Cement works and building-materials laboratories check every batch by crushing the halves of broken mortar prisms, to EN 196-1. They need a floor-standing compression testing machine that one technician can load by hand, start, and read as force and strength. The force must rise at a steady rate until the piece breaks, and the peak must be kept. The machine works daily in a room with cement dust and sand at 15 to 30 °C. It must also accept other jigs on its own platens.

The maker is a machining and sheet-metal shop. It has no foundry, and its largest turning stock is 220 mm in diameter.

| Need | Target or limit |
|---|---|
| Yearly volume | 300 |
| Test piece | half of a 40 x 40 x 160 mm prism |
| Rated force | 300 kN, without permanent set |
| Life | 100,000 loadings at rated force |
| Pressing faces | 40.0 ± 0.1 mm square, at least 600 HV |
| Sideways centring of the piece on the pressing faces | within 0.5 mm |
| Loading rate | 2,400 ± 200 N/s |
| Force reading | ± 1% from 60 to 300 kN |
| Start to contact with the piece | at most 40 s |
| Room for other jigs | 170 mm high, base 150 mm across |
| Height at which the piece is laid in | 700 to 950 mm above the floor |
| Overall size | at most 900 wide, 650 deep, 1,450 mm high |
| Mass | at most 400 kg |
| Supply | one 230 V, 16 A single-phase socket |
| Emergency stop or loss of power | force releases by itself |

The designer's answer:

**What 300 kN on a 40 mm square means**

The pressing faces carry 300,000 / 1,600 = 188 MPa. Everything in line with them carries 300 kN, rising and then dropping suddenly when the piece breaks. The stand and cabinet should see none of that, so the force must close on itself in a short, stiff loop.

**Two columns around the load**

A C-shaped frame gives the best access. With a 150 mm base in its throat, though, the load sits some 135 mm from the middle of a post 120 mm deep: 300 kN x 0.135 m = 40 kN m of bending, which tips the faces out of parallel. Four columns avoid that but put two in front of the technician. Two columns, 400 mm apart, each take a straight 150 kN and leave front and back open. That also lets splinters out and fingers in under the upper platen, so a clear guard must close the press space, with a switch that cuts the same coil and contactor as the red stop. It costs the technician one more movement per test.

The columns are C45, 50 mm thick, with M39 x 3 ends. Their weakest section is the 35 mm thread relief: 150,000 / 962 = 156 MPa. The nuts are tightened to about 150 kN (0.19 x 150 kN x 39 mm = 1,100 N m), which puts that stress there already; a test adds only part of its own load.

The crosshead is S690 plate, 150 mm wide, 93 mm high in the middle and 65 mm at the nuts, where there is little bending. At the load cell's screw holes the moment is 150 kN x 178 mm = 26.7 kN m, or about 150 MPa on the net section and about 3 x 150 = 450 at a hole's edge. S355 yields at 295 MPa in this thickness and would take a local set at the first full load; S690 yields at 630. The base beam is S355, 96 mm thick, and has 96 mm of width left beside the cylinder; 20.4 kN m gives about 140 MPa.

The loop carries its own force, so the stand below holds only weight. Square tube of 40 x 3 mm is enough, which helps the mass.

**Oil or a screw**

A ball screw of 10 mm lead needs 300 kN x 10 / (2π x 0.9) = 530 N m, a 300 kN thrust bearing and a reduction of over 100:1 from a 750 W, 1,400 rpm motor (5.1 N m). Such a train does not run back freely when power fails. A cylinder releases through one valve, so oil wins.

A 125 mm bore needs 300,000 / 12,272 = 24.4 MPa. A 100 mm bore would need 38 MPa, above the 31.5 MPa of the chosen pump. The pump gives 0.8 cm³ x 1,400 rpm = 1.12 L/min, so the ram rises at 1.52 mm/s. It travels 36 mm until the jig meets the upper platen and 6 mm more to close on the piece: 28 s. A 160 mm bore would take 45 s and miss the limit. Hydraulic power is 18.7 cm³/s x 24.4 MPa = 456 W, so a 750 W single-phase motor suits the socket.

The unloading valve is open without current. The red stop cuts its coil and the motor's contactor. A spring above the piston, 620 N at rest, and about 180 N of weight push the ram down against an estimated 300 to 600 N of seal drag.

**Fitting the power unit underneath**

A separate power unit beside the press would take the width past 900 mm. Instead the tank stands on the cabinet floor with the motor upright on its lid. The motor's top is at 520 mm and the cylinder's underside at 563 mm. The table then comes at 770 mm and the piece lies at 826 mm.

**A steady 2.4 kN/s**

A hand valve leaves the rate to the technician, and a servo valve wants cleaner oil than a 25 micron filter gives. A rotary flow valve does the metering here: a shallow tapering notch on a spool passes a narrow slot in its sleeve. A compensator holds about 0.5 MPa across it, so flow hardly depends on load. A stepper turns the spool through 20 and 100 teeth, which makes a full step 1.8 / 5 = 0.36 degrees. The permitted 200 N/s is estimated at 0.75 to 1 degree, still to be tested.

**Reading force, not pressure**

Oil pressure would be the cheap signal, but 600 N of seal drag is already 1% of 60 kN. A strain-gauged element between upper platen and crosshead is clear of that drag. Its 36 mm waist carries 295 MPa, a strain of 295 / 210,000 = 0.14%. Two gauges along and two across give about 1.8 mV/V.

**The jig**

The piece slides between four side pins, with 0.35 mm of play each side, and against two end pins that leave 10 mm overhanging the faces. The upper block must settle on a piece that is not quite parallel. A ball seat above the block, with its centre elsewhere, would make the face slide as it tilts. The block therefore has a 24 mm radius dome centred in its own pressing face.

The plunger's 28.8 mm relief carries 460 MPa and its top end about 510 MPa, so it is 42CrMo4 tempered to a yield of 850 MPa. The jig platen is cut from the same bar, at about 320 HV, so the pressing faces must be surface-hardened before they are ground, which the model doesn't call for yet.

If a test starts with no piece, the travel switch stops the pump at about 47 mm, and the ram's hard stop is at 50 mm. Even there the plunger has moved 14 of its 15 mm, so the spring cup does not take the load.

**Dust and oil**

A rubber ring covers the table's opening round the cylinder, a wiper cleans the ram, and the space above the piston breathes through a 10 micron filter. Breaker, relays and power supply sit in a sealed box on the back wall.

**Making 300 a year without castings**

- Crosshead and beam are flame-cut from plate with 2 mm of stock on the machined faces. The beam's column holes and cylinder register are cut in one holding.
- The cylinder is turned from 220 mm bar, which limits its flange to 218 mm. Its bore is undercut at the floor so that the hone can run out. The whole force hangs on the roots under flange and pilot, so both have 3 mm radii. Even so the peak there is an estimated 430 MPa. C45 yields at about 275 in this size, so the bar is 42CrMo4, quenched and tempered, which yields at about 500.
- Columns and ram are turned, ground and hard chromed.
- Cabinet, panels, tank and controller case are laser-cut 2 mm sheet with one inside bend radius, welded and powder coated.
- The manifold is milled and cross-drilled steel.

The main bought parts are the motor, pump, hose, seals, cartridge valves, stepper, switches, electrical units, display and fasteners.

**Order of assembly**

1. Weld and coat stand and cabinet; fit feet and control box.
2. Build pump, motor and manifold on the tank lid, close the tank and slide it in.
3. Bolt the cylinder into the beam; add ram, spring and gland, then the columns. Lower this on the stand, connect the hose and hang the front panel.
4. Fit table cover, dust ring and lower platen.
5. Slide the controller's clamp onto the right column. Bolt cell and upper platen to the crosshead, lower it on the columns and tighten the cap nuts.
6. Fit the controller, wire, fill, bleed, proof-load and calibrate. Set in the jig.

**Check against the brief**

*Met:*
- Test piece: 40.7 mm between the side pins and 46 mm under the upper block.
- Start to contact: 28 s of 40, before pump leakage.
- Room for jigs: 193 mm between platens, on a 170 mm lower platen. Jigs under 146 mm high need a spacer, because the travel switch stops the ram at about 47 mm.
- Laying-in height: 826 mm.
- Size: about 800 x 590 x 1,280 mm of 900 x 650 x 1,450, without the guard.
- Mass: about 330 kg of 400, also without it.
- Supply: about 900 W of 3,680.
- Release: the valve opens without current; the return time is to be measured.

*Missed:*
- Safe loading by hand. The open press space lets splinters out and fingers in under 300 kN. Still to be worked out for the guard: a front that opens for each piece, a back and sides that clear the controller, the cables and a 170 mm jig, gaps too small for a finger, a sheet that stops splinters, and the place and wiring of the switch.
- No permanent set, at one spot. The 1 mm fillet between the plunger's relief and its shoulder peaks at an estimated 2.4 x 460 = 1,100 MPa of 850, so it takes a slight local set at the first full load. Still to be worked out: a larger fillet, which the guide bush must clear, and a harder temper.
- Hardness of the faces. As drawn, the jig platen has about 320 HV of 600. A hardening process and its depth must be specified for both faces.

*To be tested:*
- No permanent set elsewhere. Mean stresses in frame and cylinder stay below yield, and so, by estimate, do the local peaks in crosshead and cylinder, even at the relief valve's 25.5 MPa: 450 x 25.5 / 24.4 = 470 MPa of 630 at the crosshead's screw holes, and 430 x 25.5 / 24.4 = 449 of 500 at the cylinder's flange roots. The second is only a tenth under yield, so a finite-element calculation must confirm it before release. The load cell's waist fillets peak at an estimated 2 x 295 = 590 MPa and the top pad bears 510; the model must give both a temper that yields above that. Each machine is proof-loaded before calibration.
- Life. The estimated peaks of 430 MPa in the cylinder, 450 in the crosshead, 590 in the load cell and 1,100 in the plunger first need a fatigue calculation for 100,000 loadings.
- Faces. They are made at 40.0 mm, but each must be gauged to ± 0.1 mm and checked for 600 HV.
- Centring. The side pins allow 0.35 mm and the upright plunger 0.05, but the lower jig platen has 0.25 mm of play on its screws, so it must be set between the pins with a gauge.
- Loading rate. The valve can resolve it; holding it depends on the control software.
- Reaching 300 kN. The pump must give 24.4 MPa, about 0.15 for spring, weight and drag, and 0.5 across the flow valve: 25.1 MPa, close under the relief valve's 25.5. Where that valve begins to open must be had from its maker; a higher setting would load the cylinder more.
- Force reading, at calibration. Strength and the kept peak depend on the control software.
- Dust and 15 to 30 °C. Wiper and filters must be tried in dust. The flow valve's angles are estimated for oil at 20 to 50 °C; a start at 15 °C is still to be worked out.
- Volume. No piece made here needs a casting, and all turning stock is within 220 mm, but the shop's hours for 300 a year must be added up.

*Accepted trade-offs:*
- A normal test ends at about 44 mm of travel, 3 mm before the switch. A longer stroke would need a taller cylinder.
- To change seals, the gland must be let up on two long screws, because the ram's spring is preloaded.
- The steels of cylinder and crosshead are dearer than C45 and S355, and slower to cut.

I have not yet put the guard, a stronger plunger, the hardened faces or the tempers of load cell and top pad in the model below. I will hold back its release until all four are in it, because the guard protects the technician, the plunger, load cell and top pad must bear the rated force and the faces need 600 HV, and until the calculation confirms the cylinder.

design.py (build123d, millimetres) builds the pieces and their assembly, and ends with product, the parts list, where each made piece names the folder of its shop programs. Its other words: bodies: what moves as one, the first standing still; joins: how the copies of a body hold; joints: a tree, each at 0 in the pose drawn; stops: copies that meet at the end of a range; couples: gears, screws, belts and cables; followers: pushed along until they touch; springs: their two ends; cables: drawn only; order: each copy with the way it comes from, and how far; show: about six seconds of the product at work; seat: steadied by a rider; in_place: wound, tied or threaded where it sits; yearly: how many are made in a year; spec: the ratings, loads, sizes and flows of such a product; turn: leaves its place by turning; tolerances: datums, sizes and fits that matter, by piece. Part 1 of 3:

FILE: design.py
"""Two-column hydraulic compression tester for cement mortar, 300 kN."""
from math import acos, cos, degrees, pi, radians, sqrt, tan

from build123d import *


# Standards
PITCH = {3: 0.5, 4: 0.7, 5: 0.8, 6: 1, 8: 1.25, 10: 1.5, 12: 1.5, 16: 1.5, 19: 1, 22: 1, 24: 2, 39: 3}
G18, G14, G12, UNF = 9.73, 13.16, 20.96, 19.05  # pipe threads G1/8, G1/4 and G1/2 to ISO 228, and 3/4-16 UNF
PITCH |= {G18: 0.907, G14: 1.337, G12: 1.814, UNF: 1.588}
CORE = {d: d - p for d, p in PITCH.items()} | {G18: 8.8, G14: 11.8, G12: 19, UNF: 17.5}  # tap drills
DEEP = {4: 6.5, 5: 12, 6: 14, 8: 13, 10: 18, 12: 16, 24: 32, G18: 10, G14: 12, UNF: 13}  # blind threads
CLEAR, COUNTERBORE = {3: 3.4, 4: 4.5, 5: 5.5, 6: 6.6, 8: 9, 10: 11}, {4: 8, 5: 10, 6: 11, 8: 15, 10: 18}
DOWEL = {4: 3.97, 5: 4.97, 10: 10.2}  # seats: the small pins are pressed in, the centring pin slips
T, BEND, THIN, PLATE = 2, 2, 6, 10  # sheet, its inside bend radius, thin and thick plate

# Cabinet
TABLE_W, TABLE_D, TABLE_Z, SKIRT = 710, 450, 770, 44
CAB_W, CAB_D = TABLE_W - 2 * T - 1, TABLE_D - 2 * T - 1
FRONT = -CAB_D / 2
FOOT_W, FOOT_L = 90, 580
FOOT_X = (TABLE_W - FOOT_W) / 2
FOOT_HOLES, ANCHOR = [(0, -100), (0, 80)], (0, 265)
WINDOW_W, SILL_Z, LINTEL_Z = 616, 55, 687
PANEL_W, PANEL_H, PANEL_DEEP = WINDOW_W - 4, LINTEL_Z - SILL_Z - 2, 20
TAB_X, TAB_W, TAB_DEEP, STAY_X, LOCK_FLATS, LOCK_GRIP = 200, 30, 25, 140, 16, PANEL_DEEP + T + 1
PANEL_Z, LOCK_Z = SILL_Z + PANEL_H / 2, 657
LEAN, PANEL_LIFT = 10, 20
START_X, STOP_X, BUTTON_Z, BUTTON_HOLE = 223, 285, TABLE_Z - SKIRT / 2, 22.3  # holes to IEC 60947-5-1
COVER_SCREW_Y, COVER_SCREW_Z, RIVET_HOLE, RIVET_HEAD = 150, TABLE_Z - 25, 7, 0.5
MAINS_X, SWITCH_Y, MAINS_Z, HARNESS = 255, 110, 670, (-218, 125)  # cable entries, and the main switch in the right wall
COLUMN_HOLE, RING_T = 90, 3

# Stand
TUBE, TUBE_WALL, TUBE_R, ANGLE, ANGLE_T, ANGLE_ROOT = 40, 3, 6, 60, 6, 8  # angle to EN 10056-1
FLOOR_Z, LEG_X, LEG_Y, BEARER_HOLE, TIE_VENT_D = PLATE + THIN, 275, 150, 13, 5
BEARER_X = LEG_X + TUBE / 2 + ANGLE_ROOT + ANGLE_T  # the legs stand on the angle's flat, clear of its root radius

# Control box on the back wall
BOX_W, BOX_H, BOX_DEEP, BOX_X, BOX_Z, RAIL_BOSS, TERMINAL_DEEP = 300, 200, 120, 95, 450, 14, 30
RAIL_L, RAIL_SCREWS, BOX_GLANDS = 285, (-120, 0, 120), range(-119, 120, 34)
EARTH_X, BREAKER_X, CONTACTOR_X, OVERLOAD_X, SUPPLY_X, STRIP_X, DRIVER_X = -128, -96, -54, -8, 45, 89, 123  # along the rail

# Load frame
COLUMN_X, COLUMN_D, COLUMN_FOOT_D, COLUMN_M, COLUMN_BORE = 200, 50, 60, 39, 40
COLUMNS = [(-COLUMN_X, 0), (COLUMN_X, 0)]
HEAD_Z, HEAD_L, HEAD_W, HEAD_END, HEAD_MID, HUMP, HUMP_FOOT, FACING = 1135, 550, 150, 65, 93, 250, 310, 2
NUT_AF, NUT_H, DOME_R, NUT_BORE, NUT_FLOOR = 70, 46, 32, 50, 53
BEAM_Z, BEAM_L, BEAM_W, BEAM_END, BEAM_T = 725, 590, 270, 120, 96
LOWER_STUD, UPPER_STUD, THREAD_IN, RELIEF = 36, 40, 10, 6
SPAN, COLUMN_FOOT_H = HEAD_Z - BEAM_Z, TABLE_Z + 4 - BEAM_Z
LEG_L, TIE_L, BEARER_L = BEAM_Z - BEAM_T - ANGLE_T - FLOOR_Z, 2 * LEG_X - TUBE, 2 * LEG_Y + TUBE + 20
TIE_Z = FLOOR_Z + LEG_L - 30
CLIPS, CLIP_DROP, WRAP_D, WRAP_R = [(-105, 65), (105, 65)], 15, 17, 90

# Cylinder
FORCE = 300000  # newtons, at 24.5 MPa
BORE, STROKE, PISTON_L, RAM_D, CYLINDER_D, CYLINDER_FLOOR = 125, 50, 39, 80, 170, 30
FLANGE_D, FLANGE_T, PILOT_D, PILOT_H, ROOT_R, CORNER_R, RUN_OUT_D, RUN_OUT_Z = 218, 15, 180, 10, 3, 8, BORE + 0.5, 10
GLAND_T, GLAND_SPIGOT, GLAND_SINK, COLLAR_D, STOP_TUBE_L, STOP_TUBE_BORE = TABLE_Z - BEAM_Z - FLANGE_T, 8, 13.5, 96, 58, 112
RAM_SPRING_D, RAM_SPRING_WIRE, RAM_SPRING_L = 108, 8, STROKE + STOP_TUBE_L
RAM_SPRING_BORE, BORE_L, GLAND_TOP = RAM_SPRING_D - 2 * RAM_SPRING_WIRE, PISTON_L + RAM_SPRING_L, GLAND_T + RING_T
RAM_Z = BEAM_Z + FLANGE_T - BORE_L
SEAL_Z, SEAL_D, SEAL_W = 11, 110, 10
BAND_Z, ROD_BAND_Z, BAND_W, BAND_T = 25, 14.5, 10.2, 1.5
WIPER_Z, WIPER_D, WIPER_W, WIPER_MOUTH = GLAND_TOP - 6, RAM_D + 8, 5, RAM_D + 4  # housing for a wiper 80 x 88 x 4.5/6
SPIGOT_D, SPIGOT_H, BLEED_WELL, SUMP_D, SUMP = 40, 6, 22, 50, 2
SENSOR_Z, SENSOR_M, SENSOR_L, SENSOR_PITCH, SENSOR_SINK, SENSOR_GAP, TRIP = 8, 8, 60, 1, (8.5, 28), 1, 47

# Platens and load cell
LOWER_D, LOWER_T, JIG_Z, UPPER_D, UPPER_H, TOMMY_Z, TOMMY_D = 170, 26, 800, 105, 62, 11, 8
TOMMY_DEEP, PIN_IN, PIN_OUT = 15, 10, 6.4
RAM_L = JIG_Z - LOWER_T - RAM_Z
CELL_D, CELL_H, SPOT_D = 92, 80, 20
CELL_BORE, CELL_TOP, CELL_FOOT, WAIST_D, WAIST_R, CELL_M, CELL_STUD, CELL_SINK = 82, 22, 20, 36, 3, 24, 28, 23
CELL_LEAD_W, CELL_LEAD_ANGLE, CELL_LEAD_R = 1, 20, 0.5
CELL_Z = HEAD_Z - CELL_H

# Jig: platens 40 x 40 to ISO 679
JIG_D, JIG_H, JIG_FLOOR, JIG_BRIDGE, JIG_WINDOW, JIG_CORNER = 102, 127, 16, 99, 72, 6.5  # round corners
FACE, FACE_STEP, BLOCK_L, BLOCK_H, ANVIL_H, OPENING = 40, 2, 58, 16, 10, 46
BOWL_R, BOWL_Z, KEEPER_Z, KEEPER_W = 26, 8, 8.5, 8
BALL_R, DOME_FILLET, BLOCK_W, SHOULDER_D, LEDGE, KEEPER_T, KEEPER_LIP, GREASE_D = 24, 1, 50, 40, 2.5, 1, 4, 4  # ball seat and its keepers
PAD_D, PAD_T, PAD_Z, CUP_D = 90, 12, 145, 47
STEM_D, BUSH_D, WELL_Z, PAD_RECESS, PAD_SINK, ANVIL_SINK, PLUNGE = 30, 35, 109, 3, 5.5, 7, 15
SPRING_D, SPRING_WIRE, SPRING_L = 41, 2.5, PAD_Z - T - WELL_Z
BLOCK_Z = JIG_FLOOR + ANVIL_H + OPENING
ANVIL_SCREWS, GUIDE_PINS = [(-24.5, 0), (24.5, 0)], [(x, BLOCK_W / 2 + 2.35) for x in (-22, 22)]  # the pins are 0.35 off the block
STOP_PINS = [(x, 32) for x in (-12, 12)] + [(s * (FACE / 2 + 2.35), y) for s in (-1, 1) for y in (-24, 24)]  # at the prism's end and sides

# Power unit: 15 litres of oil in a tank of 21
TANK_L, TANK_W, TANK_H, TANK_LIP, TANK_LIFT = 440, 260, 230, 25, 40
LID_L, LID_W = TANK_L + 2 * TANK_LIP, TANK_W + 2 * TANK_LIP
LID_Z = FLOOR_Z + TANK_H + RING_T - 1 + PLATE  # the gasket is squeezed by a third
END_HOLES = [(x * (LID_L / 2 - 10), y) for x in (-1, 1) for y in (-80, 80)]
SIDE_HOLES = [(x, y * (LID_W / 2 - 10)) for x in (-160, 0, 160) for y in (-1, 1)]
SIGHT, DRAIN, BOSS_L, BREATHER, MOTOR_X, MANIFOLD_X = (0, 180), (160, -90), 12, (20, -85), -115, 125
BELL_H, MOTOR_FLANGE, PUMP_H, OUTLET_R, OUTLET_DROP = 100, 12, 60, 46, 38
MOTOR_Z = LID_Z + MOTOR_FLANGE
PUMP_Z = MOTOR_Z - BELL_H
PIPE_D, PIPE_WALL, PIPE_R, PIPE_IN, UNION_L, CHECK_L, RETURN_L = 10, 1.5, 30, 14, 28, 50, 150

# Manifold and flow valve
MANIFOLD_L, MANIFOLD_W, MANIFOLD_H, GALLERY, SIDE_GALLERY = 160, 60, 95, 8, 6
VALVE_X, UNLOADER_X = -32, 44
A_Z, T_Z, P_Z = 70, 55, 30  # galleries: cylinder, tank, pump
C8_2, C8_3 = [(12.7, 19, 30.2)], [(15.88, 18.2, 33), (14.29, 33, 43.3)]  # SAE size 8 cavities C-8-2 and C-8-3: diameter and depths of each seat
SPOT_FACE, SIDE_PORT, MOUTH_CONE, SEAT_CONE = 32, 14.5, (0.8, 15), (0.6, 20)  # their cones for the O-rings: width and angle
INLET_X, OUTLET_X = SIDE_PORT - MANIFOLD_L / 2, MANIFOLD_L / 2 - SIDE_PORT
RECESS_D, RECESS_RAMP, RECESSES = 23.5, 8, (P_Z + 5, A_Z + 5, MANIFOLD_H + 1)
SLEEVE_D, INLET_D, SLEEVE_RINGS, SLEEVE_TURN, KEY_Z, KEY_SINK, KEY_HOLE, KEY_SEAT = 20, 5, (12, 58, 80), -22.5, 89, 11, 2, 4.5
SPOOL_D, SPOOL_FLAT, NOTCH, NOTCH_W, SPOOL_RING_Z, STEM_RING_Z = 12, 4.5, 0.25, 0.5, 12, 85
TANG_D, TANG_Z, TANG_CONE, TANG_FLAT = 10, 92, 4, 4
MODULE, PINION_TEETH, SECTOR_TEETH, BACKLASH, SWING = 1, 20, 100, 0.05, 90
CENTRES = MODULE * (PINION_TEETH + SECTOR_TEETH) / 2
SECTOR_HUB_D, SECTOR_HUB, SECTOR_T, STOP_R, STOP_W = 26, 15, 6, 22, 6
PINION_HUB_D, PINION_HUB, PINION_T, PINION_BORE, PINION_Z, STEPPER_FLANGE = 17, 9, 8, 8, 5, 5
STEPPER_PILOT, PLATE_DOWEL = 38.15, 5.03  # the NEMA 23 pilot and the stop pin set the gears' centres
PLATE_SCREWS, STOP_SLOT = [(-14, -STOP_R), (14, -STOP_R)], SWING / 2 - degrees(0.5 / STOP_R)

# Controller, from the middle of its face
CASE_W, CASE_H, CASE_X, CASE_UP, SWIVEL, TILT, FASCIA_W, FASCIA_H = 192, 202, 145, 5, -10, 12, 168, 176
SCREEN, SCREEN_W, SCREEN_H, KEY_W, KEY_H = (4, 36.5), 108, 65, 10, 8
KEYS = ([(72, 15 + 12.5 * k) for k in range(5)] + [(-45 + 19 * k, -8) for k in range(6)]
        + [(-44 + 20.5 * i, -32 - 14 * k) for k in range(4) for i in range(3)]
        + [(22 + 18.5 * i, -46 - 14 * k) for k in range(2) for i in range(3)])
BOARD_W, BOARD_H, BOARD_T, STANDOFF, CLINCH_D, SPACER, WEB = 170, 180, 1.6, 8, 5.4, 35, 1.5
CASE_DEEP = T + STANDOFF + BOARD_T + SPACER + THIN
BOARD_POSTS, CASE_GLANDS, DISPLAY_PLUG = [(-76, -20), (10, -24), (76, -20)], [(-25, -40), (-65, -40)], (4, 80)
CLAMP_W, CLAMP_H, CLAMP_FRONT, CLAMP_Z, ARM_H = 80, 20, 32, 980, 58
CLAMP_BACK, SLIT, PINCH_SINK, SEAT_SCREWS = 42, 2, 14, [(x, 0) for x in (-22, 0, 22)]

# Shafts, with the clearance or interference of their fits
COLUMN_FIT, SPIGOT_FIT, PILOT_FIT, PISTON_FIT, GLAND_FIT = COLUMN_D - 0.1, SPIGOT_D - 0.1, PILOT_D - 0.1, BORE - 0.3, BORE - 0.08
SPOOL_FIT, TANG_FIT, SLEEVE_FIT = SPOOL_D - 0.02, TANG_D - 0.02, SLEEVE_D - 0.03
BUSH_FIT, STEM_FIT = BUSH_D + 0.06, STEM_D - 0.1


def ring(d, count, start=45):
    return [tuple(Vector(d / 2, 0).rotate(Axis.Z, start + 360 * k / count))[:2] for k in range(count)]


def corners(w, h):
    return [(x * w / 2, y * h / 2) for x in (-1, 1) for y in (-1, 1)]


# Hole patterns
LEGS, BEAM_SCREWS, BOX_POSTS = corners(2 * LEG_X, 2 * LEG_Y), corners(540, 70), corners(BOX_W - 16, BOX_H - 16)
CYLINDER_SCREWS, GLAND_SCREWS, CELL_SCREWS = ring(200, 4), ring(148, 12, 15), ring(62, 4)
MOTOR_BOLTS, PUMP_SCREWS = ring(165, 4), ring(100, 4)  # motor flange IEC 80 B5
MANIFOLD_SCREWS, STEPPER_SCREWS = corners(96, 40), corners(47.14, 47.14)  # NEMA 23
CASE_POSTS, ARM_SCREWS = corners(152, 162), [(x, y + 14) for x, y in corners(60, 32)]
SUB, LOW = Mode.SUBTRACT, (Align.CENTER, Align.CENTER, Align.MIN)
UP, DOWN, LEFT, RIGHT, FORE, AFT = (0, 0, 1), (0, 0, -1), (-1, 0, 0), (1, 0, 0), (0, -1, 0), (0, 1, 0)


# Features, added to the part that is being built

def at(x=0, y=0, z=0, facing=UP):
    turn = {UP: (0, 0, 0), DOWN: (0, 180, 0), LEFT: (0, -90, 0), RIGHT: (0, 90, 0), FORE: (90, 0, 0), AFT: (-90, 0, 0)}
    return Location((x, y, z), turn[facing])


def spots(points, z=0, facing=UP):
    return [at(x, y, z, facing) for x, y in points]


def rod(d, z0, z1, mode=Mode.ADD):
    with Locations((0, 0, z0)):
        Cylinder(d / 2, z1 - z0, align=LOW, mode=mode)


def slab(w, d, z0, z1, x=0, y=0, mode=Mode.ADD):
    with Locations((x, y, z0)):
        Box(w, d, z1 - z0, align=LOW, mode=mode)


def hexagon(flats, z0, z1, mode=Mode.ADD):
    with BuildSketch(Plane.XY.offset(z0)) as s:
        RegularPolygon(flats / 2, 6, major_radius=False)
    extrude(s.sketch, z1 - z0, mode=mode)


def turned(*section, mode=Mode.ADD):
    """Revolves a section of (diameter, z) about z."""
    with BuildSketch(Plane.XZ) as s:
        Polygon(*[(d / 2, z) for d, z in section], align=None)
    revolve(s.sketch, Axis.Z, mode=mode)


def grooves(*sizes):
    for root, top, z, width in sizes:
        turned((root, z), (top, z), (top, z + width), (root, z + width), mode=SUB)


def holes(places, d, depth):
    with Locations(*places):
        rod(d, -depth, 0, SUB)


def tapped(places, d):
    """Blind threads, drilled three pitches deeper."""
    holes(places, d, DEEP[d])
    holes(places, CORE[d], DEEP[d] + 3 * PITCH[d])


def counterbored(places, d, sink, depth):
    holes(places, COUNTERBORE[d], sink)
    holes(places, CLEAR[d], depth)


def lead_in(places, d, width, angle):
    """A cone that narrows from each place into a hole of diameter d."""
    with Locations(*[s * at(facing=DOWN) for s in places]):
        Cone(d / 2 + width, d / 2, width / tan(radians(angle)), align=LOW, mode=SUB)


def rims(part, *circles):
    """The edges round the z axis at each (diameter, z)."""
    return [e for e in part.edges().filter_by(GeomType.CIRCLE) for d, z in circles
            if abs(e.radius - d / 2) + (e.arc_center - Vector(0, 0, z)).length < 0.001]


def folded(plane, length, *middle, t=T, bend=BEND):
    """Sheet bent along its middle line."""
    with BuildLine(mode=Mode.PRIVATE) as line:
        FilletPolyline(*middle, radius=bend + t / 2)
    for side in (Side.LEFT, Side.RIGHT):
        extrude(plane * Face(line.wire().offset_2d(t / 2, side=side)), length / 2, both=True)


def pan(w, d, h):
    """A sheet with four flanges folded down; they lap at the corners."""
    edge = BEND + T  # the corners are welded shut and dressed
    for plane, across, along in ((Plane.XZ, w, d), (Plane.YZ, d, w)):
        a = (across - T) / 2
        folded(plane, along - 2 * edge, (-a, -h), (-a, -T / 2), (a, -T / 2), (a, -h))
    for side in (-1, 1):
        slab(w, T, -h, -edge, y=side * (d - T) / 2)
        slab(T, d - 2 * T - 0.4, -h, -edge, x=side * (w - T) / 2)


def tubing(d, bore, radius, *points):
    with BuildLine(mode=Mode.PRIVATE) as path:
        FilletPolyline(*points, radius=radius)
    with BuildSketch(Plane(points[0], z_dir=Vector(points[1]) - points[0])) as s:
        Circle(d / 2)
        Circle(bore / 2, mode=SUB)
    sweep(s.sketch, path.wire())


def tooth_gaps(teeth, gaps, z0, z1):
    """Involute gaps of 20 degrees, evenly about a tooth on +x."""
    pitch = MODULE * teeth / 2
    base, root = pitch * cos(radians(20)), pitch - 1.25 * MODULE

    def flank(r, side):
        roll = [tan(a) - a for a in (acos(min(base / r, 1)), radians(20))]
        return Vector(r, 0).rotate(Axis.Z, side * degrees((pi * MODULE / 2 + BACKLASH) / (2 * pitch) + roll[0] - roll[1]))

    with BuildSketch() as gap:
        with BuildLine():
            for side in (-1, 1):
                ThreePointArc(*[flank(r, side) for r in (max(base, root + 0.2), pitch, pitch + 1.1 * MODULE)])
                Line(flank(root, side), flank(max(base, root + 0.2), side))
            for r in (root, pitch + 1.1 * MODULE):
                ThreePointArc(flank(r, -1), (r, 0), flank(r, 1))
        make_face()
    with BuildSketch(Plane.XY.offset(z0)) as s:
        with PolarLocations(0, gaps, (1 - gaps) * 180 / teeth, gaps * 360 / teeth):
            add(gap.sketch)
    extrude(s.sketch, z1 - z0, dir=UP, mode=SUB)


def keys(z0, z1, play=0, mode=Mode.ADD):
    with BuildSketch(Plane.XY.offset(z0)) as s:
        with Locations(*KEYS):
            RectangleRounded(KEY_W + 2 * play, KEY_H + 2 * play, 3 + play)
    extrude(s.sketch, z1 - z0, mode=mode)


def button_holes(*places):
    with Locations(*places):
        rod(BUTTON_HOLE, -T, 0, SUB)
        slab(3.2, 4, -T, 0, y=-11, mode=SUB)  # notch against turning


def cover_screws(width, z):
    return [at(x, y, z, RIGHT if x > 0 else LEFT) for x, y in corners(width, 2 * COVER_SCREW_Y)]


# Stand and cabinet: floor, legs, ties, bearers, shell, sill and lintel are one MIG weldment

def make_foot():
    with BuildPart() as p:
        slab(FOOT_W, FOOT_L, 0, PLATE)
        fillet(p.edges().filter_by(Axis.Z), 3)
        holes(spots(FOOT_HOLES, PLATE), 6, PLATE)
        holes(spots([ANCHOR], PLATE), 14, PLATE)  # for an M12 floor anchor
    return p.part


def make_floor():
    with BuildPart() as p:
        slab(CAB_W - 2 * T, CAB_D - 2 * T, -THIN, 0)  # the open shell is sprung round it and clamped for welding
        fillet(p.edges().filter_by(Axis.Z), 3)
        holes([(x, y) for x in (-FOOT_X, FOOT_X) for _, y in FOOT_HOLES], CLEAR[6], THIN)
        holes(END_HOLES, 6, THIN)
        holes(LEGS, 10, THIN)  # vents of the legs
    return p.part


def make_leg(length=LEG_L):
    with BuildPart() as p:
        with BuildSketch():
            RectangleRounded(TUBE, TUBE, TUBE_R)
            RectangleRounded(TUBE - 2 * TUBE_WALL, TUBE - 2 * TUBE_WALL, TUBE_R - TUBE_WALL, mode=SUB)
        extrude(amount=length / 2, both=True)
    return p.part


TIE_VENT = at(0, -TUBE / 2, 0, FORE)


def make_tie():
    with BuildPart() as p:
        add(make_leg(TIE_L))
        holes([TIE_VENT], TIE_VENT_D, TUBE_WALL)
    return p.part


BEARER_HOLES = [(BEARER_X + x, y) for x, y in BEAM_SCREWS[:2]]


def make_bearer():
    with BuildPart() as p:
        slab(ANGLE, BEARER_L, 0, ANGLE_T, x=ANGLE / 2)
        slab(ANGLE_T, BEARER_L, 0, ANGLE, x=ANGLE_T / 2)
        holes(spots(BEARER_HOLES, ANGLE_T), BEARER_HOLE, ANGLE_T)  # wide, for the stand's weld tolerance
    return p.part

def make_cabinet():
    x, y, h = (CAB_W - T) / 2, (CAB_D - T) / 2, TABLE_Z - T - BEND - PLATE
    with BuildPart() as p:
        folded(Plane.XY.offset(h / 2), h, (-WINDOW_W / 2, -y), (-x, -y), (-x, y), (x, y), (x, -y), (WINDOW_W / 2, -y))
        holes(cover_screws(CAB_W, COVER_SCREW_Z - PLATE), RIVET_HOLE, T)
        holes([at(MAINS_X, CAB_D / 2, MAINS_Z - PLATE, AFT)], 16.5, T)
        holes([at(BOX_X + x, CAB_D / 2, BOX_Z - PLATE + z, AFT) for x, z in BOX_POSTS], CLEAR[6], T)
        button_holes(at(CAB_W / 2, SWITCH_Y, MAINS_Z - PLATE, RIGHT))
        with BuildSketch(Plane.XZ.offset(-CAB_D / 2)):  # air in low and out high at the back
            with Locations((0, 150), (0, 660)), GridLocations(160, 16, 3, 4):
                SlotOverall(120, 6)
        extrude(amount=T, mode=SUB)
    return p.part


def make_sill():
    with BuildPart() as p:
        folded(Plane.YZ, WINDOW_W, (T / 2, PLATE - SILL_Z), (T / 2, -T / 2), (40, -T / 2))
        for x in (-TAB_X, TAB_X):
            slab(TAB_W + 2, 5.2, -T, 0, x, TAB_DEEP - 0.2, SUB)
    return p.part

def make_lintel():
    lip = PANEL_DEEP + T / 2  # the panel stops on this lip and the cam hooks behind it
    with BuildPart() as p:
        folded(Plane.YZ, WINDOW_W, (T / 2, TABLE_Z - SKIRT + 5 - LINTEL_Z), (T / 2, T / 2), (lip, T / 2), (lip, -13))
    return p.part


def make_table_cover():
    with BuildPart() as p:
        pan(TABLE_W, TABLE_D, SKIRT)
        holes([(0, 0)], CYLINDER_D + 4, T)  # under the dust ring; gland and ram lift out through it
        holes(COLUMNS, COLUMN_HOLE, T)
        holes([HARNESS], 16.5, T)
        button_holes(*[at(x, -TABLE_D / 2, BUTTON_Z - TABLE_Z, FORE) for x in (START_X, STOP_X)])
        holes(cover_screws(TABLE_W, COVER_SCREW_Z - TABLE_Z), 6.6, T)
    return p.part


def make_front_panel():
    low = -(PANEL_H - T) / 2
    with BuildPart() as p:
        pan(PANEL_W, PANEL_H, PANEL_DEEP)
        for x in (-TAB_X, TAB_X):
            folded(Plane.YZ.offset(x), TAB_W, (low, -PANEL_DEEP), (low, -TAB_DEEP), (low - 16, -TAB_DEEP))
        with BuildSketch(), Locations((0, LOCK_Z - PANEL_Z)):  # the lock's double-D hole
            Circle(19.3 / 2)
            Rectangle(LOCK_FLATS + 0.3, 20, mode=Mode.INTERSECT)
        extrude(amount=-T, mode=SUB)
    return p.part


def make_ring(d, bore, h):
    with BuildPart() as p:
        rod(d, 0, h)
        Hole(bore / 2)
    return p.part


def make_dust_ring():
    return make_ring(LOWER_D + 10, COLLAR_D - 1, RING_T)  # stretched over the gland's collar


def make_column_ring():
    return make_ring(COLUMN_HOLE + 20, COLUMN_FOOT_D - 1.5, RING_T)


# Load frame

def make_base_beam():
    with BuildPart() as p:
        with BuildSketch():
            quarter = [(BEAM_L / 2, BEAM_END / 2), (FLANGE_D / 2, BEAM_W / 2)]
            half = quarter + [(-x, y) for x, y in quarter[::-1]]
            fillet(Polygon(*half, *[(-x, -y) for x, y in half]).vertices(), 10)
        extrude(amount=-BEAM_T)
        rod(CYLINDER_D + 4, -BEAM_T, 0, SUB)
        rod(PILOT_D, -PILOT_H - 1, 0, SUB)
        chamfer(rims(p, (PILOT_D, 0)), ROOT_R)  # clears the root of the cylinder's flange
        holes(COLUMNS, COLUMN_BORE, BEAM_T)
        tapped(CYLINDER_SCREWS, 10)
        tapped(spots(BEAM_SCREWS, -BEAM_T, DOWN), 10)
    return p.part


def make_crosshead_blank():
    half = [(HEAD_L / 2, -FACING), (HEAD_L / 2, HEAD_END + FACING), (HUMP_FOOT / 2, HEAD_END + FACING), (HUMP / 2, HEAD_MID)]
    with BuildPart() as p:
        with BuildSketch(Plane.XZ):
            Polygon(*half, *[(-x, z) for x, z in half[::-1]], align=None)
        extrude(amount=HEAD_W / 2, both=True)
    return p.part


NUT_SEATS, NUT_SEAT_L = [side * (HEAD_L + HUMP_FOOT) / 4 for side in (-1, 1)], (HEAD_L - HUMP_FOOT) / 2


def make_crosshead():
    with BuildPart() as p:
        add(make_crosshead_blank())
        split(bisect_by=Plane.XY)
        for x in NUT_SEATS:
            slab(NUT_SEAT_L, HEAD_W, HEAD_END, HEAD_MID, x, mode=SUB)
        holes(spots(COLUMNS, HEAD_END), COLUMN_BORE, HEAD_END)
        rod(SPIGOT_D, 0, SPIGOT_H + 1, SUB)
        counterbored(spots(CELL_SCREWS, HEAD_MID), 8, CELL_SINK, HEAD_MID)
        tapped(spots(CLIPS, 0, DOWN), 5)
    return p.part


COLUMN_ENDS, SHANK = (-BEAM_T - LOWER_STUD, SPAN + HEAD_END + UPPER_STUD), (THREAD_IN - BEAM_T, SPAN + HEAD_END - THREAD_IN)
COLUMN_RELIEFS = [(COLUMN_M - 4, COLUMN_BORE, z, RELIEF) for z in (SHANK[0] - RELIEF, SHANK[1])]
NUT_RELIEF = (COLUMN_M + 1, CORE[COLUMN_M], NUT_BORE - RELIEF, RELIEF)


def make_column():
    with BuildPart() as p:
        rod(COLUMN_FIT, 0, SPAN)  # before chrome
        rod(COLUMN_FOOT_D, 0, COLUMN_FOOT_H)
        rod(COLUMN_BORE - 0.2, *SHANK)
        rod(COLUMN_M, *COLUMN_ENDS)
        grooves(*COLUMN_RELIEFS)
        chamfer(rims(p, *[(COLUMN_M, z) for z in COLUMN_ENDS]), 2.5)
        chamfer(rims(p, (COLUMN_FOOT_D, COLUMN_FOOT_H)), 1)
    return p.part


def make_cap_nut_blank():
    with BuildPart() as p:
        with Locations((0, 0, NUT_H)):
            Sphere(DOME_R, 0, 90, align=LOW)
        turned((0, 0), (NUT_AF - 2, 0), (NUT_AF + 12, 4), (NUT_AF + 12, NUT_H - 4), (NUT_AF - 2, NUT_H), (0, NUT_H))
        rod(COLUMN_M, 0, NUT_BORE, SUB)
        rod(CORE[COLUMN_M], 0, NUT_FLOOR, SUB)
        grooves(NUT_RELIEF)
    return p.part


def make_cap_nut():
    with BuildPart() as p:
        add(make_cap_nut_blank())
        hexagon(NUT_AF, 0, NUT_H + DOME_R + 1, Mode.INTERSECT)
    return p.part


# The travel switch looks at the ram's neck, and drops out over the trip groove; a test ends at 44 of the stroke.
TRIP_GROOVE = (RAM_D - 6, RAM_D, BORE_L + SENSOR_Z - TRIP - 12, 12)
SWITCH_PORT, VENT = at(0, CYLINDER_D / 2, SENSOR_Z, AFT), at(0, -CYLINDER_D / 2, SENSOR_Z, FORE)
RAM_GROOVES = [(SEAL_D, BORE, SEAL_Z, SEAL_W), (BORE - 2 * BAND_T, BORE, BAND_Z, BAND_W)]
GLAND_GROOVES = [(RAM_D + 2 * BAND_T, RAM_D, ROD_BAND_Z, BAND_W), (WIPER_D, RAM_D, WIPER_Z, WIPER_W)]


def make_cylinder():
    """The bore's round corner bears 190 MPa at the rated force; it is undercut for the hone to run out."""
    floor = FLANGE_T - BORE_L
    with BuildPart() as p:
        rod(CYLINDER_D, floor - CYLINDER_FLOOR, 0)
        rod(PILOT_FIT, -PILOT_H, 0)
        rod(FLANGE_D, 0, FLANGE_T)
        turned((0, floor), (RUN_OUT_D, floor), (RUN_OUT_D, floor + RUN_OUT_Z - 1), (BORE, floor + RUN_OUT_Z),
               (BORE, FLANGE_T - 4), (BORE + 3, FLANGE_T), (0, FLANGE_T), mode=SUB)
        fillet(rims(p, (RUN_OUT_D, floor)), CORNER_R)
        fillet(rims(p, (PILOT_FIT, 0), (CYLINDER_D, -PILOT_H)), ROOT_R)  # the whole force hangs on these two roots
        rod(SUMP_D, floor - SUMP, floor, SUB)  # lets oil under the resting ram
        rod(CORE[G14], floor - CYLINDER_FLOOR, floor, SUB)
        holes([at(z=floor - CYLINDER_FLOOR, facing=DOWN)], G14, DEEP[G14])
        chamfer(rims(p, (FLANGE_D, 0), (FLANGE_D, FLANGE_T), (CYLINDER_D, floor - CYLINDER_FLOOR), (PILOT_FIT, -PILOT_H)), 1)
        tapped(spots(GLAND_SCREWS, FLANGE_T), 10)
        holes(spots(CYLINDER_SCREWS, FLANGE_T), CLEAR[10], FLANGE_T)
    return p.part


def make_ram():
    with BuildPart() as p:
        rod(PISTON_FIT, 0, PISTON_L)
        rod(RAM_SPRING_BORE - 2, 0, PISTON_L + RAM_SPRING_WIRE)  # centres the spring
        rod(RAM_D, 0, RAM_L)
        grooves(*RAM_GROOVES, TRIP_GROOVE)
        rod(SPIGOT_D, RAM_L - BLEED_WELL, RAM_L, SUB)
        Hole(CORE[G14] / 2)  # air rises through the ram to the bleed screw under the lower platen
        holes([(0, 0, RAM_L - BLEED_WELL)], G14, DEEP[G14])
        fillet(rims(p, (PISTON_FIT, 0)), CORNER_R)
        chamfer(rims(p, (PISTON_FIT, PISTON_L), (SPIGOT_D, RAM_L), (RAM_D, RAM_L)), 1)
    return p.part


def make_ram_spring():
    """Its 620 N at rest and the 180 N that ram, platen and jig weigh return the ram against 300 to 600 N of seal drag."""
    return make_ring(RAM_SPRING_D, RAM_SPRING_BORE, RAM_SPRING_L)


def make_gland():
    """Its tube guides the ram's spring and is the end stop: the relief valve's 313 kN give 180 MPa there and 450 in the screws."""
    with BuildPart() as p:
        rod(CYLINDER_D, 0, GLAND_T)
        rod(COLLAR_D, 0, GLAND_TOP)
        rod(GLAND_FIT, -GLAND_SPIGOT, 0)
        rod(BORE - 2, -STOP_TUBE_L, 0)
        rod(STOP_TUBE_BORE, -STOP_TUBE_L, 0, SUB)
        Hole(RAM_D / 2 + 0.5)
        grooves(*GLAND_GROOVES)
        rod(WIPER_MOUTH, WIPER_Z, GLAND_TOP, SUB)
        chamfer(rims(p, (CYLINDER_D, GLAND_T), (GLAND_FIT, -GLAND_SPIGOT), (STOP_TUBE_BORE, -STOP_TUBE_L)), 0.5)
        counterbored(spots(GLAND_SCREWS, GLAND_T), 10, GLAND_SINK, GLAND_T)
        holes([VENT], G18, DEEP[G18])
        holes([VENT], CORE[G18], CYLINDER_D / 2)
        holes([SWITCH_PORT], *SENSOR_SINK)
        holes([SWITCH_PORT], SENSOR_M, CYLINDER_D / 2)
    return p.part


def make_lower_platen():
    with BuildPart() as p:
        rod(LOWER_D, 0, LOWER_T)
        rod(SPIGOT_FIT, -SPIGOT_H, 0)
        fillet(rims(p, (SPIGOT_FIT, 0)), 1)
        rod(DOWEL[10], LOWER_T - PIN_IN, LOWER_T, SUB)
        chamfer(rims(p, (LOWER_D, 0), (LOWER_D, LOWER_T), (SPIGOT_FIT, -SPIGOT_H)), 1)
    return p.part


TOMMY_HOLES = [Rot(Z=45 + 90 * k) * at(UPPER_D / 2, 0, TOMMY_Z, RIGHT) for k in range(4)]
CELL_PORT, CELL_RELIEF = at(CELL_D / 2 - 1, 0, CELL_H / 2, RIGHT), (CELL_M - 3, CELL_BORE, -4, 4)
CELL_SEAL = (CELL_BORE - 4.8, CELL_BORE, CELL_FOOT / 2 - 2, 4)  # an O-ring seals the case here, so that it carries no load


def make_upper_platen():
    with BuildPart() as p:
        rod(UPPER_D, 0, UPPER_H)
        chamfer(p.edges().filter_by(GeomType.CIRCLE), 1.5)
        tapped([(0, 0, UPPER_H)], CELL_M)
        holes(TOMMY_HOLES, TOMMY_D, TOMMY_DEEP)
    return p.part


def make_cell_element():
    """At 300 kN two gauges along the waist read -0.14% and two across it +0.04%, which gives 1.8 mV/V."""
    with BuildPart() as p:
        rod(CELL_BORE - 0.4, 0, CELL_FOOT)
        rod(WAIST_D, 0, CELL_H)
        rod(CELL_BORE - 0.1, CELL_H - CELL_TOP, CELL_H)
        fillet(rims(p, (WAIST_D, CELL_FOOT), (WAIST_D, CELL_H - CELL_TOP)), WAIST_R)
        rod(SPIGOT_FIT, CELL_H, CELL_H + SPIGOT_H)
        rod(CELL_M, -CELL_STUD, 0)
        grooves(CELL_RELIEF, CELL_SEAL)
        chamfer(rims(p, (CELL_M, -CELL_STUD), (SPIGOT_FIT, CELL_H + SPIGOT_H)), 1.5)
        tapped(spots(CELL_SCREWS, CELL_H), 8)
    return p.part


def make_cell_case():
    """It goes on from above, lead-in first, so that its port never crosses the O-ring."""
    inner, outer, bottom, top = CELL_BORE / 2, CELL_D / 2, 1, CELL_H - 0.5
    with BuildPart() as p:
        with BuildSketch(Plane.XZ) as wall:
            Polygon((inner + CELL_LEAD_W, bottom), (outer, bottom), (outer, top), (inner, top),
                    (inner, bottom + CELL_LEAD_W / tan(radians(CELL_LEAD_ANGLE))), align=None)
            fillet(wall.vertices().sort_by_distance((inner, bottom))[:2], CELL_LEAD_R)
        revolve(axis=Axis.Z)
        chamfer(rims(p, (CELL_BORE, top)), 1)
        with Locations(CELL_PORT):
            rod(SPOT_D, 0, 2, SUB)
            rod(12, -8, 0, SUB)
    return p.part


# Jig

def make_jig_frame_blank():
    with BuildPart() as p:
        rod(JIG_D, 0, JIG_H)
        chamfer(p.edges().filter_by(GeomType.CIRCLE), 1)
        rod(BUSH_D, JIG_BRIDGE - 4, JIG_H, SUB)
        rod(CUP_D + 1, WELL_Z, JIG_H, SUB)
        rod(DOWEL[10], 0, PIN_OUT, SUB)
    return p.part


def make_jig_frame():
    with BuildPart() as p:
        add(make_jig_frame_blank())
        with BuildSketch(Plane.XZ), Locations((0, (JIG_FLOOR + JIG_BRIDGE) / 2)):
            RectangleRounded(JIG_WINDOW, JIG_BRIDGE - JIG_FLOOR, JIG_CORNER)
        extrude(amount=JIG_D, both=True, mode=SUB)
        counterbored(spots(ANVIL_SCREWS, 0, DOWN), 4, ANVIL_SINK, JIG_FLOOR)
        holes(spots(STOP_PINS, 0, DOWN), DOWEL[4], JIG_FLOOR)
        holes(spots(GUIDE_PINS, JIG_H), DOWEL[4], JIG_H - JIG_BRIDGE)
    return p.part


def make_guide_bush():
    with BuildPart() as p:
        add(make_ring(BUSH_FIT, STEM_D, JIG_H - JIG_BRIDGE))
        chamfer(p.edges().filter_by(GeomType.CIRCLE), 0.5)
    return p.part


PLUNGER_TOP, BALL_Z = PAD_Z + PAD_RECESS - JIG_BRIDGE, BLOCK_Z - JIG_BRIDGE
SEAT_RIM, STEM_RELIEF = BALL_Z + BLOCK_H + 1, (STEM_D - 1.2, SHOULDER_D, 0, 3)
GREASE_Z = BALL_Z + sqrt(BALL_R ** 2 - GREASE_D ** 2 / 4)
GREASE_TIP = GREASE_Z + GREASE_D / 2 * tan(radians(20))


def make_plunger():
    with BuildPart() as p:
        with Locations((0, 0, BOWL_Z)):
            Sphere(BOWL_R)
        rod(2 * BOWL_R, SEAT_RIM, -LEDGE, Mode.INTERSECT)
        rod(SHOULDER_D, -LEDGE, 0)
        rod(STEM_FIT, 0, PLUNGER_TOP)
        with Locations((0, 0, BALL_Z)):
            Sphere(BALL_R, mode=SUB)  # the socket, with a drill point for grease
        turned((0, GREASE_Z), (GREASE_D, GREASE_Z), (0, GREASE_TIP), mode=SUB)
        grooves(STEM_RELIEF)
        fillet(rims(p, (STEM_RELIEF[0], 0), (SHOULDER_D, -LEDGE)), 1)
        chamfer(rims(p, (STEM_FIT, PLUNGER_TOP)), 1)
        tapped([(0, 0, PLUNGER_TOP)], 5)
    return p.part


KEEPERS = [Rot(Z=a) * at(0, -BLOCK_W / 2, KEEPER_Z, FORE) for a in (0, 180)]


def make_pressing_block():
    """The ball's centre lies in the pressing face, to EN 196-1, so the block tilts without sliding on the prism."""
    with BuildPart() as p:
        slab(FACE, FACE, 0, FACE_STEP)
        slab(BLOCK_L, BLOCK_W, FACE_STEP, BLOCK_H)
        fillet(p.faces().filter_by(Plane.XY).sort_by(Axis.Z)[1].inner_wires().edges(), 1)
        Sphere(BALL_R, 30, 90, align=(Align.CENTER, Align.CENTER, Align.NONE))
        fillet(rims(p, (2 * sqrt(BALL_R ** 2 - BLOCK_H ** 2), BLOCK_H)), DOME_FILLET)
        tapped(KEEPERS, 4)  # blind, in the rim beside the dome
    return p.part


def make_keeper():
    """Its lip hangs the block on the plunger's ledge, with play to tilt."""
    lip = JIG_BRIDGE - LEDGE / 2 - BLOCK_Z - KEEPER_Z
    with BuildPart() as p:
        folded(Plane.YZ, KEEPER_W, (-5, KEEPER_T / 2), (lip, KEEPER_T / 2), (lip, -KEEPER_LIP), t=KEEPER_T, bend=KEEPER_T)
        holes([(0, 0, KEEPER_T)], CLEAR[4], KEEPER_T)
    return p.part


def make_jig_platen():
    with BuildPart() as p:
        slab(BLOCK_L, FACE, 0, ANVIL_H - FACE_STEP)
        slab(FACE, FACE, 0, ANVIL_H)
        fillet(p.edges().filter_by(Axis.Y).group_by(Axis.Z)[1].sort_by(Axis.X)[1:3], 1)
        holes(spots(ANVIL_SCREWS, ANVIL_H), 4, ANVIL_H)
    return p.part


def make_spring_cup():
    with BuildPart() as p:
        rod(CUP_D, WELL_Z + PLUNGE - PAD_Z, 0)
        rod(CUP_D - 2 * T, WELL_Z - PAD_Z, -T, SUB)
        Hole(STEM_D / 2 + 0.1)
    return p.part


def make_top_pad():
    with BuildPart() as p:
        rod(PAD_D, 0, PAD_T)
        fillet(p.edges().filter_by(GeomType.CIRCLE), 3)
        rod(STEM_D + 0.2, 0, PAD_RECESS, SUB)
        fillet(rims(p, (STEM_D + 0.2, PAD_RECESS)), 0.9)
        counterbored([(0, 0, PAD_T)], 5, PAD_SINK, PAD_T)
    return p.part


def make_return_spring():
    return make_ring(SPRING_D, SPRING_D - 2 * SPRING_WIRE, SPRING_L)


# Power unit

TANK_PORTS = [at(SIGHT[0], -TANK_W / 2, SIGHT[1], FORE), at(*DRAIN, TANK_LIFT, DOWN)]


def make_tank():
    y, top, low = (TANK_W - T) / 2, TANK_H - T / 2, TANK_LIFT + T / 2
    with BuildPart() as p:
        folded(Plane.YZ, TANK_L, (-LID_W / 2, top), (-y, top), (-y, low), (y, low), (y, top), (LID_W / 2, top))
        holes(spots(SIDE_HOLES, TANK_H), 7.5, T)
        holes(TANK_PORTS, 20, T)
    return p.part


def make_tank_end():
    with BuildPart() as p:
        folded(Plane.XZ, LID_W, (TANK_LIP, T / 2), (T / 2, T / 2), (T / 2, TANK_H - T / 2), (TANK_LIP, TANK_H - T / 2))
        holes([(x - TANK_L / 2, y, TANK_H) for x, y in END_HOLES[2:]], 7.5, TANK_H)
    return p.part

def make_tank_gasket():
    with BuildPart() as p:
        slab(LID_L, LID_W, 0, RING_T)
        slab(TANK_L + 8, TANK_W + 8, 0, RING_T, mode=SUB)
        fillet(p.edges().filter_by(Axis.Z), 5)
        holes(spots(END_HOLES + SIDE_HOLES, RING_T), 7.5, RING_T)
    return p.part


def make_tank_lid():
    with BuildPart() as p:
        slab(LID_L, LID_W, -PLATE, 0)
        fillet(p.edges().filter_by(Axis.Z), 5)
        holes(END_HOLES + SIDE_HOLES, CLEAR[6], PLATE)
        holes([BREATHER], G12, PLATE)
        with Locations((MOTOR_X, 0)):
            Hole(73)
            holes(MOTOR_BOLTS, 10, PLATE)
        with Locations((MANIFOLD_X, 0)):
            holes([(OUTLET_X, 0), (INLET_X, 0)], 25, PLATE)
            holes([(VALVE_X, 0)], 19, PLATE)
            holes(MANIFOLD_SCREWS, CLEAR[8], PLATE)
    return p.part

HOSE_PORT, T_PORT, RELIEF_SEAT = [at(MANIFOLD_L / 2, 0, z, RIGHT) for z in (A_Z, T_Z, P_Z)]
A_PORT, FILTER_SEAT = [at(-MANIFOLD_L / 2, 0, z, LEFT) for z in (A_Z, P_Z)]
COMPENSATOR_SEAT, UNLOADER_SEAT = at(z=A_Z + SIDE_PORT), at(UNLOADER_X, 0, A_Z + SIDE_PORT + 1)
FOOT_PORTS = spots([(OUTLET_X, 0), (INLET_X, 0)], 0, DOWN)
# Each cavity's place, its seats, and how deep its nose is drilled
CAVITIES = [(RELIEF_SEAT, C8_2, MANIFOLD_L / 2), (FILTER_SEAT, C8_2, MANIFOLD_L / 2),
            (COMPENSATOR_SEAT, C8_3, COMPENSATOR_SEAT.position.Z - P_Z), (UNLOADER_SEAT, C8_2, UNLOADER_SEAT.position.Z - T_Z + 5)]
SHUT = 270 + SWING / 2  # where the sector points when the valve is shut
SLEEVE_SCREW, SLEEVE_KEY = at(VALVE_X, MANIFOLD_W / 2, KEY_Z, AFT), Rot(Z=-SHUT - SLEEVE_TURN) * at(0, SLEEVE_D / 2, KEY_Z, AFT)


def make_manifold():
    """The filter feeds P, and the flow valve meters P to A. Compensator and relief valve take P at the nose and spill it to T.
    The unloading valve opens A to T."""
    end, top = MANIFOLD_L / 2, MANIFOLD_H
    with BuildPart() as p:
        slab(MANIFOLD_L, MANIFOLD_W, 0, top)
        for place, seats, nose in CAVITIES:
            with Locations(place):
                rod(SPOT_FACE, 0, top, SUB)
            holes([place], UNF, DEEP[UNF])
            holes([place], CORE[UNF], seats[0][1])
            holes([place], GALLERY, nose)
            lead_in([place], UNF, *MOUTH_CONE)
            for d, start, stop in seats:
                holes([place], d, stop)
                lead_in([place * at(z=-start)], d, *SEAT_CONE)
        holes([HOSE_PORT, A_PORT, T_PORT], SIDE_GALLERY, end)
        holes(FOOT_PORTS[:1], GALLERY, T_Z)
        holes(FOOT_PORTS[1:], GALLERY, P_Z)
        tapped([HOSE_PORT, A_PORT, *FOOT_PORTS], G14)
        tapped([T_PORT], G18)
        tapped(spots(MANIFOLD_SCREWS, 0, DOWN), 8)
        holes([SLEEVE_SCREW], CLEAR[5], KEY_SINK)
        holes([SLEEVE_SCREW], 5, MANIFOLD_W / 2)
        lead_in([at(VALVE_X, 0, z) for z in RECESSES], SLEEVE_D, (RECESS_D - SLEEVE_D) / 2, RECESS_RAMP)
        with Locations((VALVE_X, 0, top)):
            rod(SLEEVE_D, -top, 0, SUB)
            tapped(PLATE_SCREWS, 5)
            holes([(0, -STOP_R)], DOWEL[5], DEEP[5])
    return p.part


# The spool's tapering notch meets the slot's stem after 7 degrees. With oil at 50 to 20 C, 21 to 36 give 2.4 kN/s, and 0.8 more add 0.2.
# Its flat follows at 56 degrees, and from 75 the pump's whole flow passes. The gears' backlash is 0.11 degrees.
T_SLOT = [(1, (-1, A_Z), (2, A_Z)), (2, (2, A_Z - 2), (2, A_Z + 2))]  # width and ends of stem and bar
SLEEVE_GROOVES = [(SLEEVE_D - 4, SLEEVE_D + 1, z - 5, 10) for z in (A_Z, P_Z)]  # the galleries pass round the sleeve
SLEEVE_GROOVES += [(SLEEVE_D - 2.4, SLEEVE_D + 1, z - 1, 2) for z in SLEEVE_RINGS]
STEM_GROOVE = (SPOOL_D + 2.4, SPOOL_D, STEM_RING_Z - 1, 2)


def make_valve_sleeve():
    with BuildPart() as p:
        add(make_ring(SLEEVE_FIT, SPOOL_D, MANIFOLD_H))
        chamfer(p.edges().filter_by(GeomType.CIRCLE), 0.8)
        grooves(*SLEEVE_GROOVES, STEM_GROOVE)
        holes([at(0, SLEEVE_D / 2, P_Z, AFT)], INLET_D, SLEEVE_D / 2)
        holes([SLEEVE_KEY], KEY_HOLE, SLEEVE_D / 2)
        lead_in([SLEEVE_KEY], KEY_HOLE, (KEY_SEAT - KEY_HOLE) / 2, 45)  # a set screw's cone holds the sleeve here without play
        with BuildSketch(Plane.XZ):
            for width, a, b in T_SLOT:
                SlotArc(Edge.make_line(a, b), width)
        extrude(amount=SLEEVE_D, dir=AFT, mode=SUB)
    return p.part


SPOOL_TOP = MANIFOLD_H + SECTOR_HUB + SECTOR_T
SPOOL_TANG = [(SPOOL_FIT, TANG_Z - TANG_CONE), (TANG_FIT, TANG_Z), (TANG_FIT, SPOOL_TOP)]
SPOOL_FLATS = [(SPOOL_FLAT, P_Z, A_Z + 4), (TANG_FLAT, MANIFOLD_H + 3, MANIFOLD_H + 12)]
SPOOL_GROOVES = [(SPOOL_D - 1, SPOOL_D + 4, 0, 2.5), (8, SPOOL_D, P_Z - 4, 8), (9.1, SPOOL_D, SPOOL_RING_Z - 1.25, 2.5)]


def make_valve_spool():
    with BuildPart() as p:
        turned((0, 0), (SPOOL_FIT, 0), *SPOOL_TANG, (0, SPOOL_TOP))
        rod(SPOOL_D + 4, -4, 0)
        grooves(*SPOOL_GROOVES)
        chamfer(rims(p, (TANG_FIT, SPOOL_TOP)), 1)
        for x, z0, z1 in SPOOL_FLATS:
            slab(4, SPOOL_D, z0, z1, x=-x - 2, mode=SUB)
        with Locations((NOTCH, 0, A_Z - NOTCH_W / 2)):
            add(make_ring(SPOOL_D + 2, SPOOL_FIT, NOTCH_W), mode=SUB)
    return p.part


def make_sector_blank():
    tip, back = Vector(MODULE * (SECTOR_TEETH / 2 + 1), 0), Vector(-SECTOR_HUB_D / 2 - 2, 0)
    with BuildPart() as p:
        with BuildSketch(Plane.XY.offset(SECTOR_HUB)):
            with BuildLine():
                rim = ThreePointArc(*[tip.rotate(Axis.Z, a) for a in (-55.5, 0, 55.5)])
                heel = ThreePointArc(*[back.rotate(Axis.Z, a) for a in (50, 0, -50)])
                Line(rim @ 0, heel @ 0)
                Line(rim @ 1, heel @ 1)
            make_face()
            SlotArc(Edge.make_circle(STOP_R, start_angle=-STOP_SLOT, end_angle=STOP_SLOT), STOP_W, mode=SUB)
        extrude(amount=SECTOR_T, dir=UP)
        rod(SECTOR_HUB_D, 0, SECTOR_HUB)
        Hole(TANG_D / 2)
    return p.part


SECTOR_SCREW, PINION_SCREW = at(-SECTOR_HUB_D / 2, 0, SECTOR_HUB / 2, LEFT), at(0, -PINION_HUB_D / 2, PINION_HUB / 2, FORE)


def make_sector_gear():
    with BuildPart() as p:
        add(make_sector_blank())
        tooth_gaps(SECTOR_TEETH, 32, SECTOR_HUB, SECTOR_HUB + SECTOR_T)
        holes([SECTOR_SCREW], 6, SECTOR_HUB_D / 2)
    return p.part


def make_pinion():
    with BuildPart() as p:
        rod(PINION_HUB_D, 0, PINION_HUB)
        rod(MODULE * (PINION_TEETH + 2), PINION_HUB, PINION_HUB + PINION_T)
        tooth_gaps(PINION_TEETH, PINION_TEETH, PINION_HUB, PINION_HUB + PINION_T)
        Hole(PINION_BORE / 2)
        holes([PINION_SCREW], 4, PINION_HUB_D / 2)
    return p.part


def make_stepper_plate():
    with BuildPart() as p:
        slab(64, CENTRES + 18, -THIN, 0, y=-CENTRES / 2 - 23)
        fillet(p.edges().filter_by(Axis.Z), 4)
        holes(PLATE_SCREWS, CLEAR[5], THIN)
        holes([(0, -STOP_R)], PLATE_DOWEL, THIN)
        with Locations((0, -CENTRES)):
            Hole(STEPPER_PILOT / 2)
            holes(STEPPER_SCREWS, 5, THIN)
    return p.part


PIPE_RUN = MANIFOLD_X + INLET_X - MOTOR_X - OUTLET_R - UNION_L + PIPE_IN
PIPE_RISE = LID_Z - CHECK_L + PIPE_IN - PUMP_Z + OUTLET_DROP


def make_pump_pipe():
    with BuildPart() as p:
        tubing(PIPE_D, PIPE_D - 2 * PIPE_WALL, PIPE_R, (0, 0, 0), (PIPE_RUN, 0, 0), (PIPE_RUN, 0, PIPE_RISE))
    return p.part


def make_return_pipe():
    return make_ring(PIPE_D, PIPE_D - 2 * PIPE_WALL, RETURN_L)


# Controller

def make_controller_case():
    with BuildPart() as p:
        pan(CASE_W, CASE_H, CASE_DEEP - 0.6)
        slab(SCREEN_W + 1, SCREEN_H + 1, -T, 0, *SCREEN, SUB)
        keys(-T, 0, 0.5, SUB)
        holes(CASE_POSTS + BOARD_POSTS, CLINCH_D, T)
    return p.part


def make_fascia():
    with BuildPart() as p:
        slab(FASCIA_W, FASCIA_H, 0, 0.5)
        fillet(p.edges().filter_by(Axis.Z), 2)
        slab(SCREEN_W, SCREEN_H, 0, 0.5, *SCREEN, SUB)
        keys(0, 0.5, 0.4, SUB)
    return p.part


def make_key_mat():
    """The pip of each key stands 0.3 over a tact switch, 5.1 high as soldered; the rim rests on the board."""
    with BuildPart() as p:
        with BuildSketch() as web:
            Polygon((-56, -84), (68, -84), (68, -72), (82, -72), (82, 74), (65, 74), (65, -2), (-56, -2), align=None)
        extrude(amount=-STANDOFF)
        with BuildSketch(Plane.XY.offset(-WEB)):
            add(Face(web.wire().offset_2d(-WEB, Kind.INTERSECTION)))
        extrude(amount=STANDOFF, dir=DOWN, mode=SUB)
        keys(0, T + 2)
        with Locations(*KEYS):
            rod(4, 5.4 - STANDOFF, 0)
        holes(BOARD_POSTS[1:], 7.5, WEB)
    return p.part


def make_board():
    with BuildPart() as p:
        slab(BOARD_W, BOARD_H, 0, BOARD_T)
        holes([(-x, y, BOARD_T) for x, y in CASE_POSTS + BOARD_POSTS], CLEAR[3], BOARD_T)  # its underside faces the keys
    return p.part


BACK_HOLE, BACK_THREADS = 3.6, [(ARM_SCREWS, 5), (CASE_GLANDS[:1], 16), (CASE_GLANDS[1:], 12)]
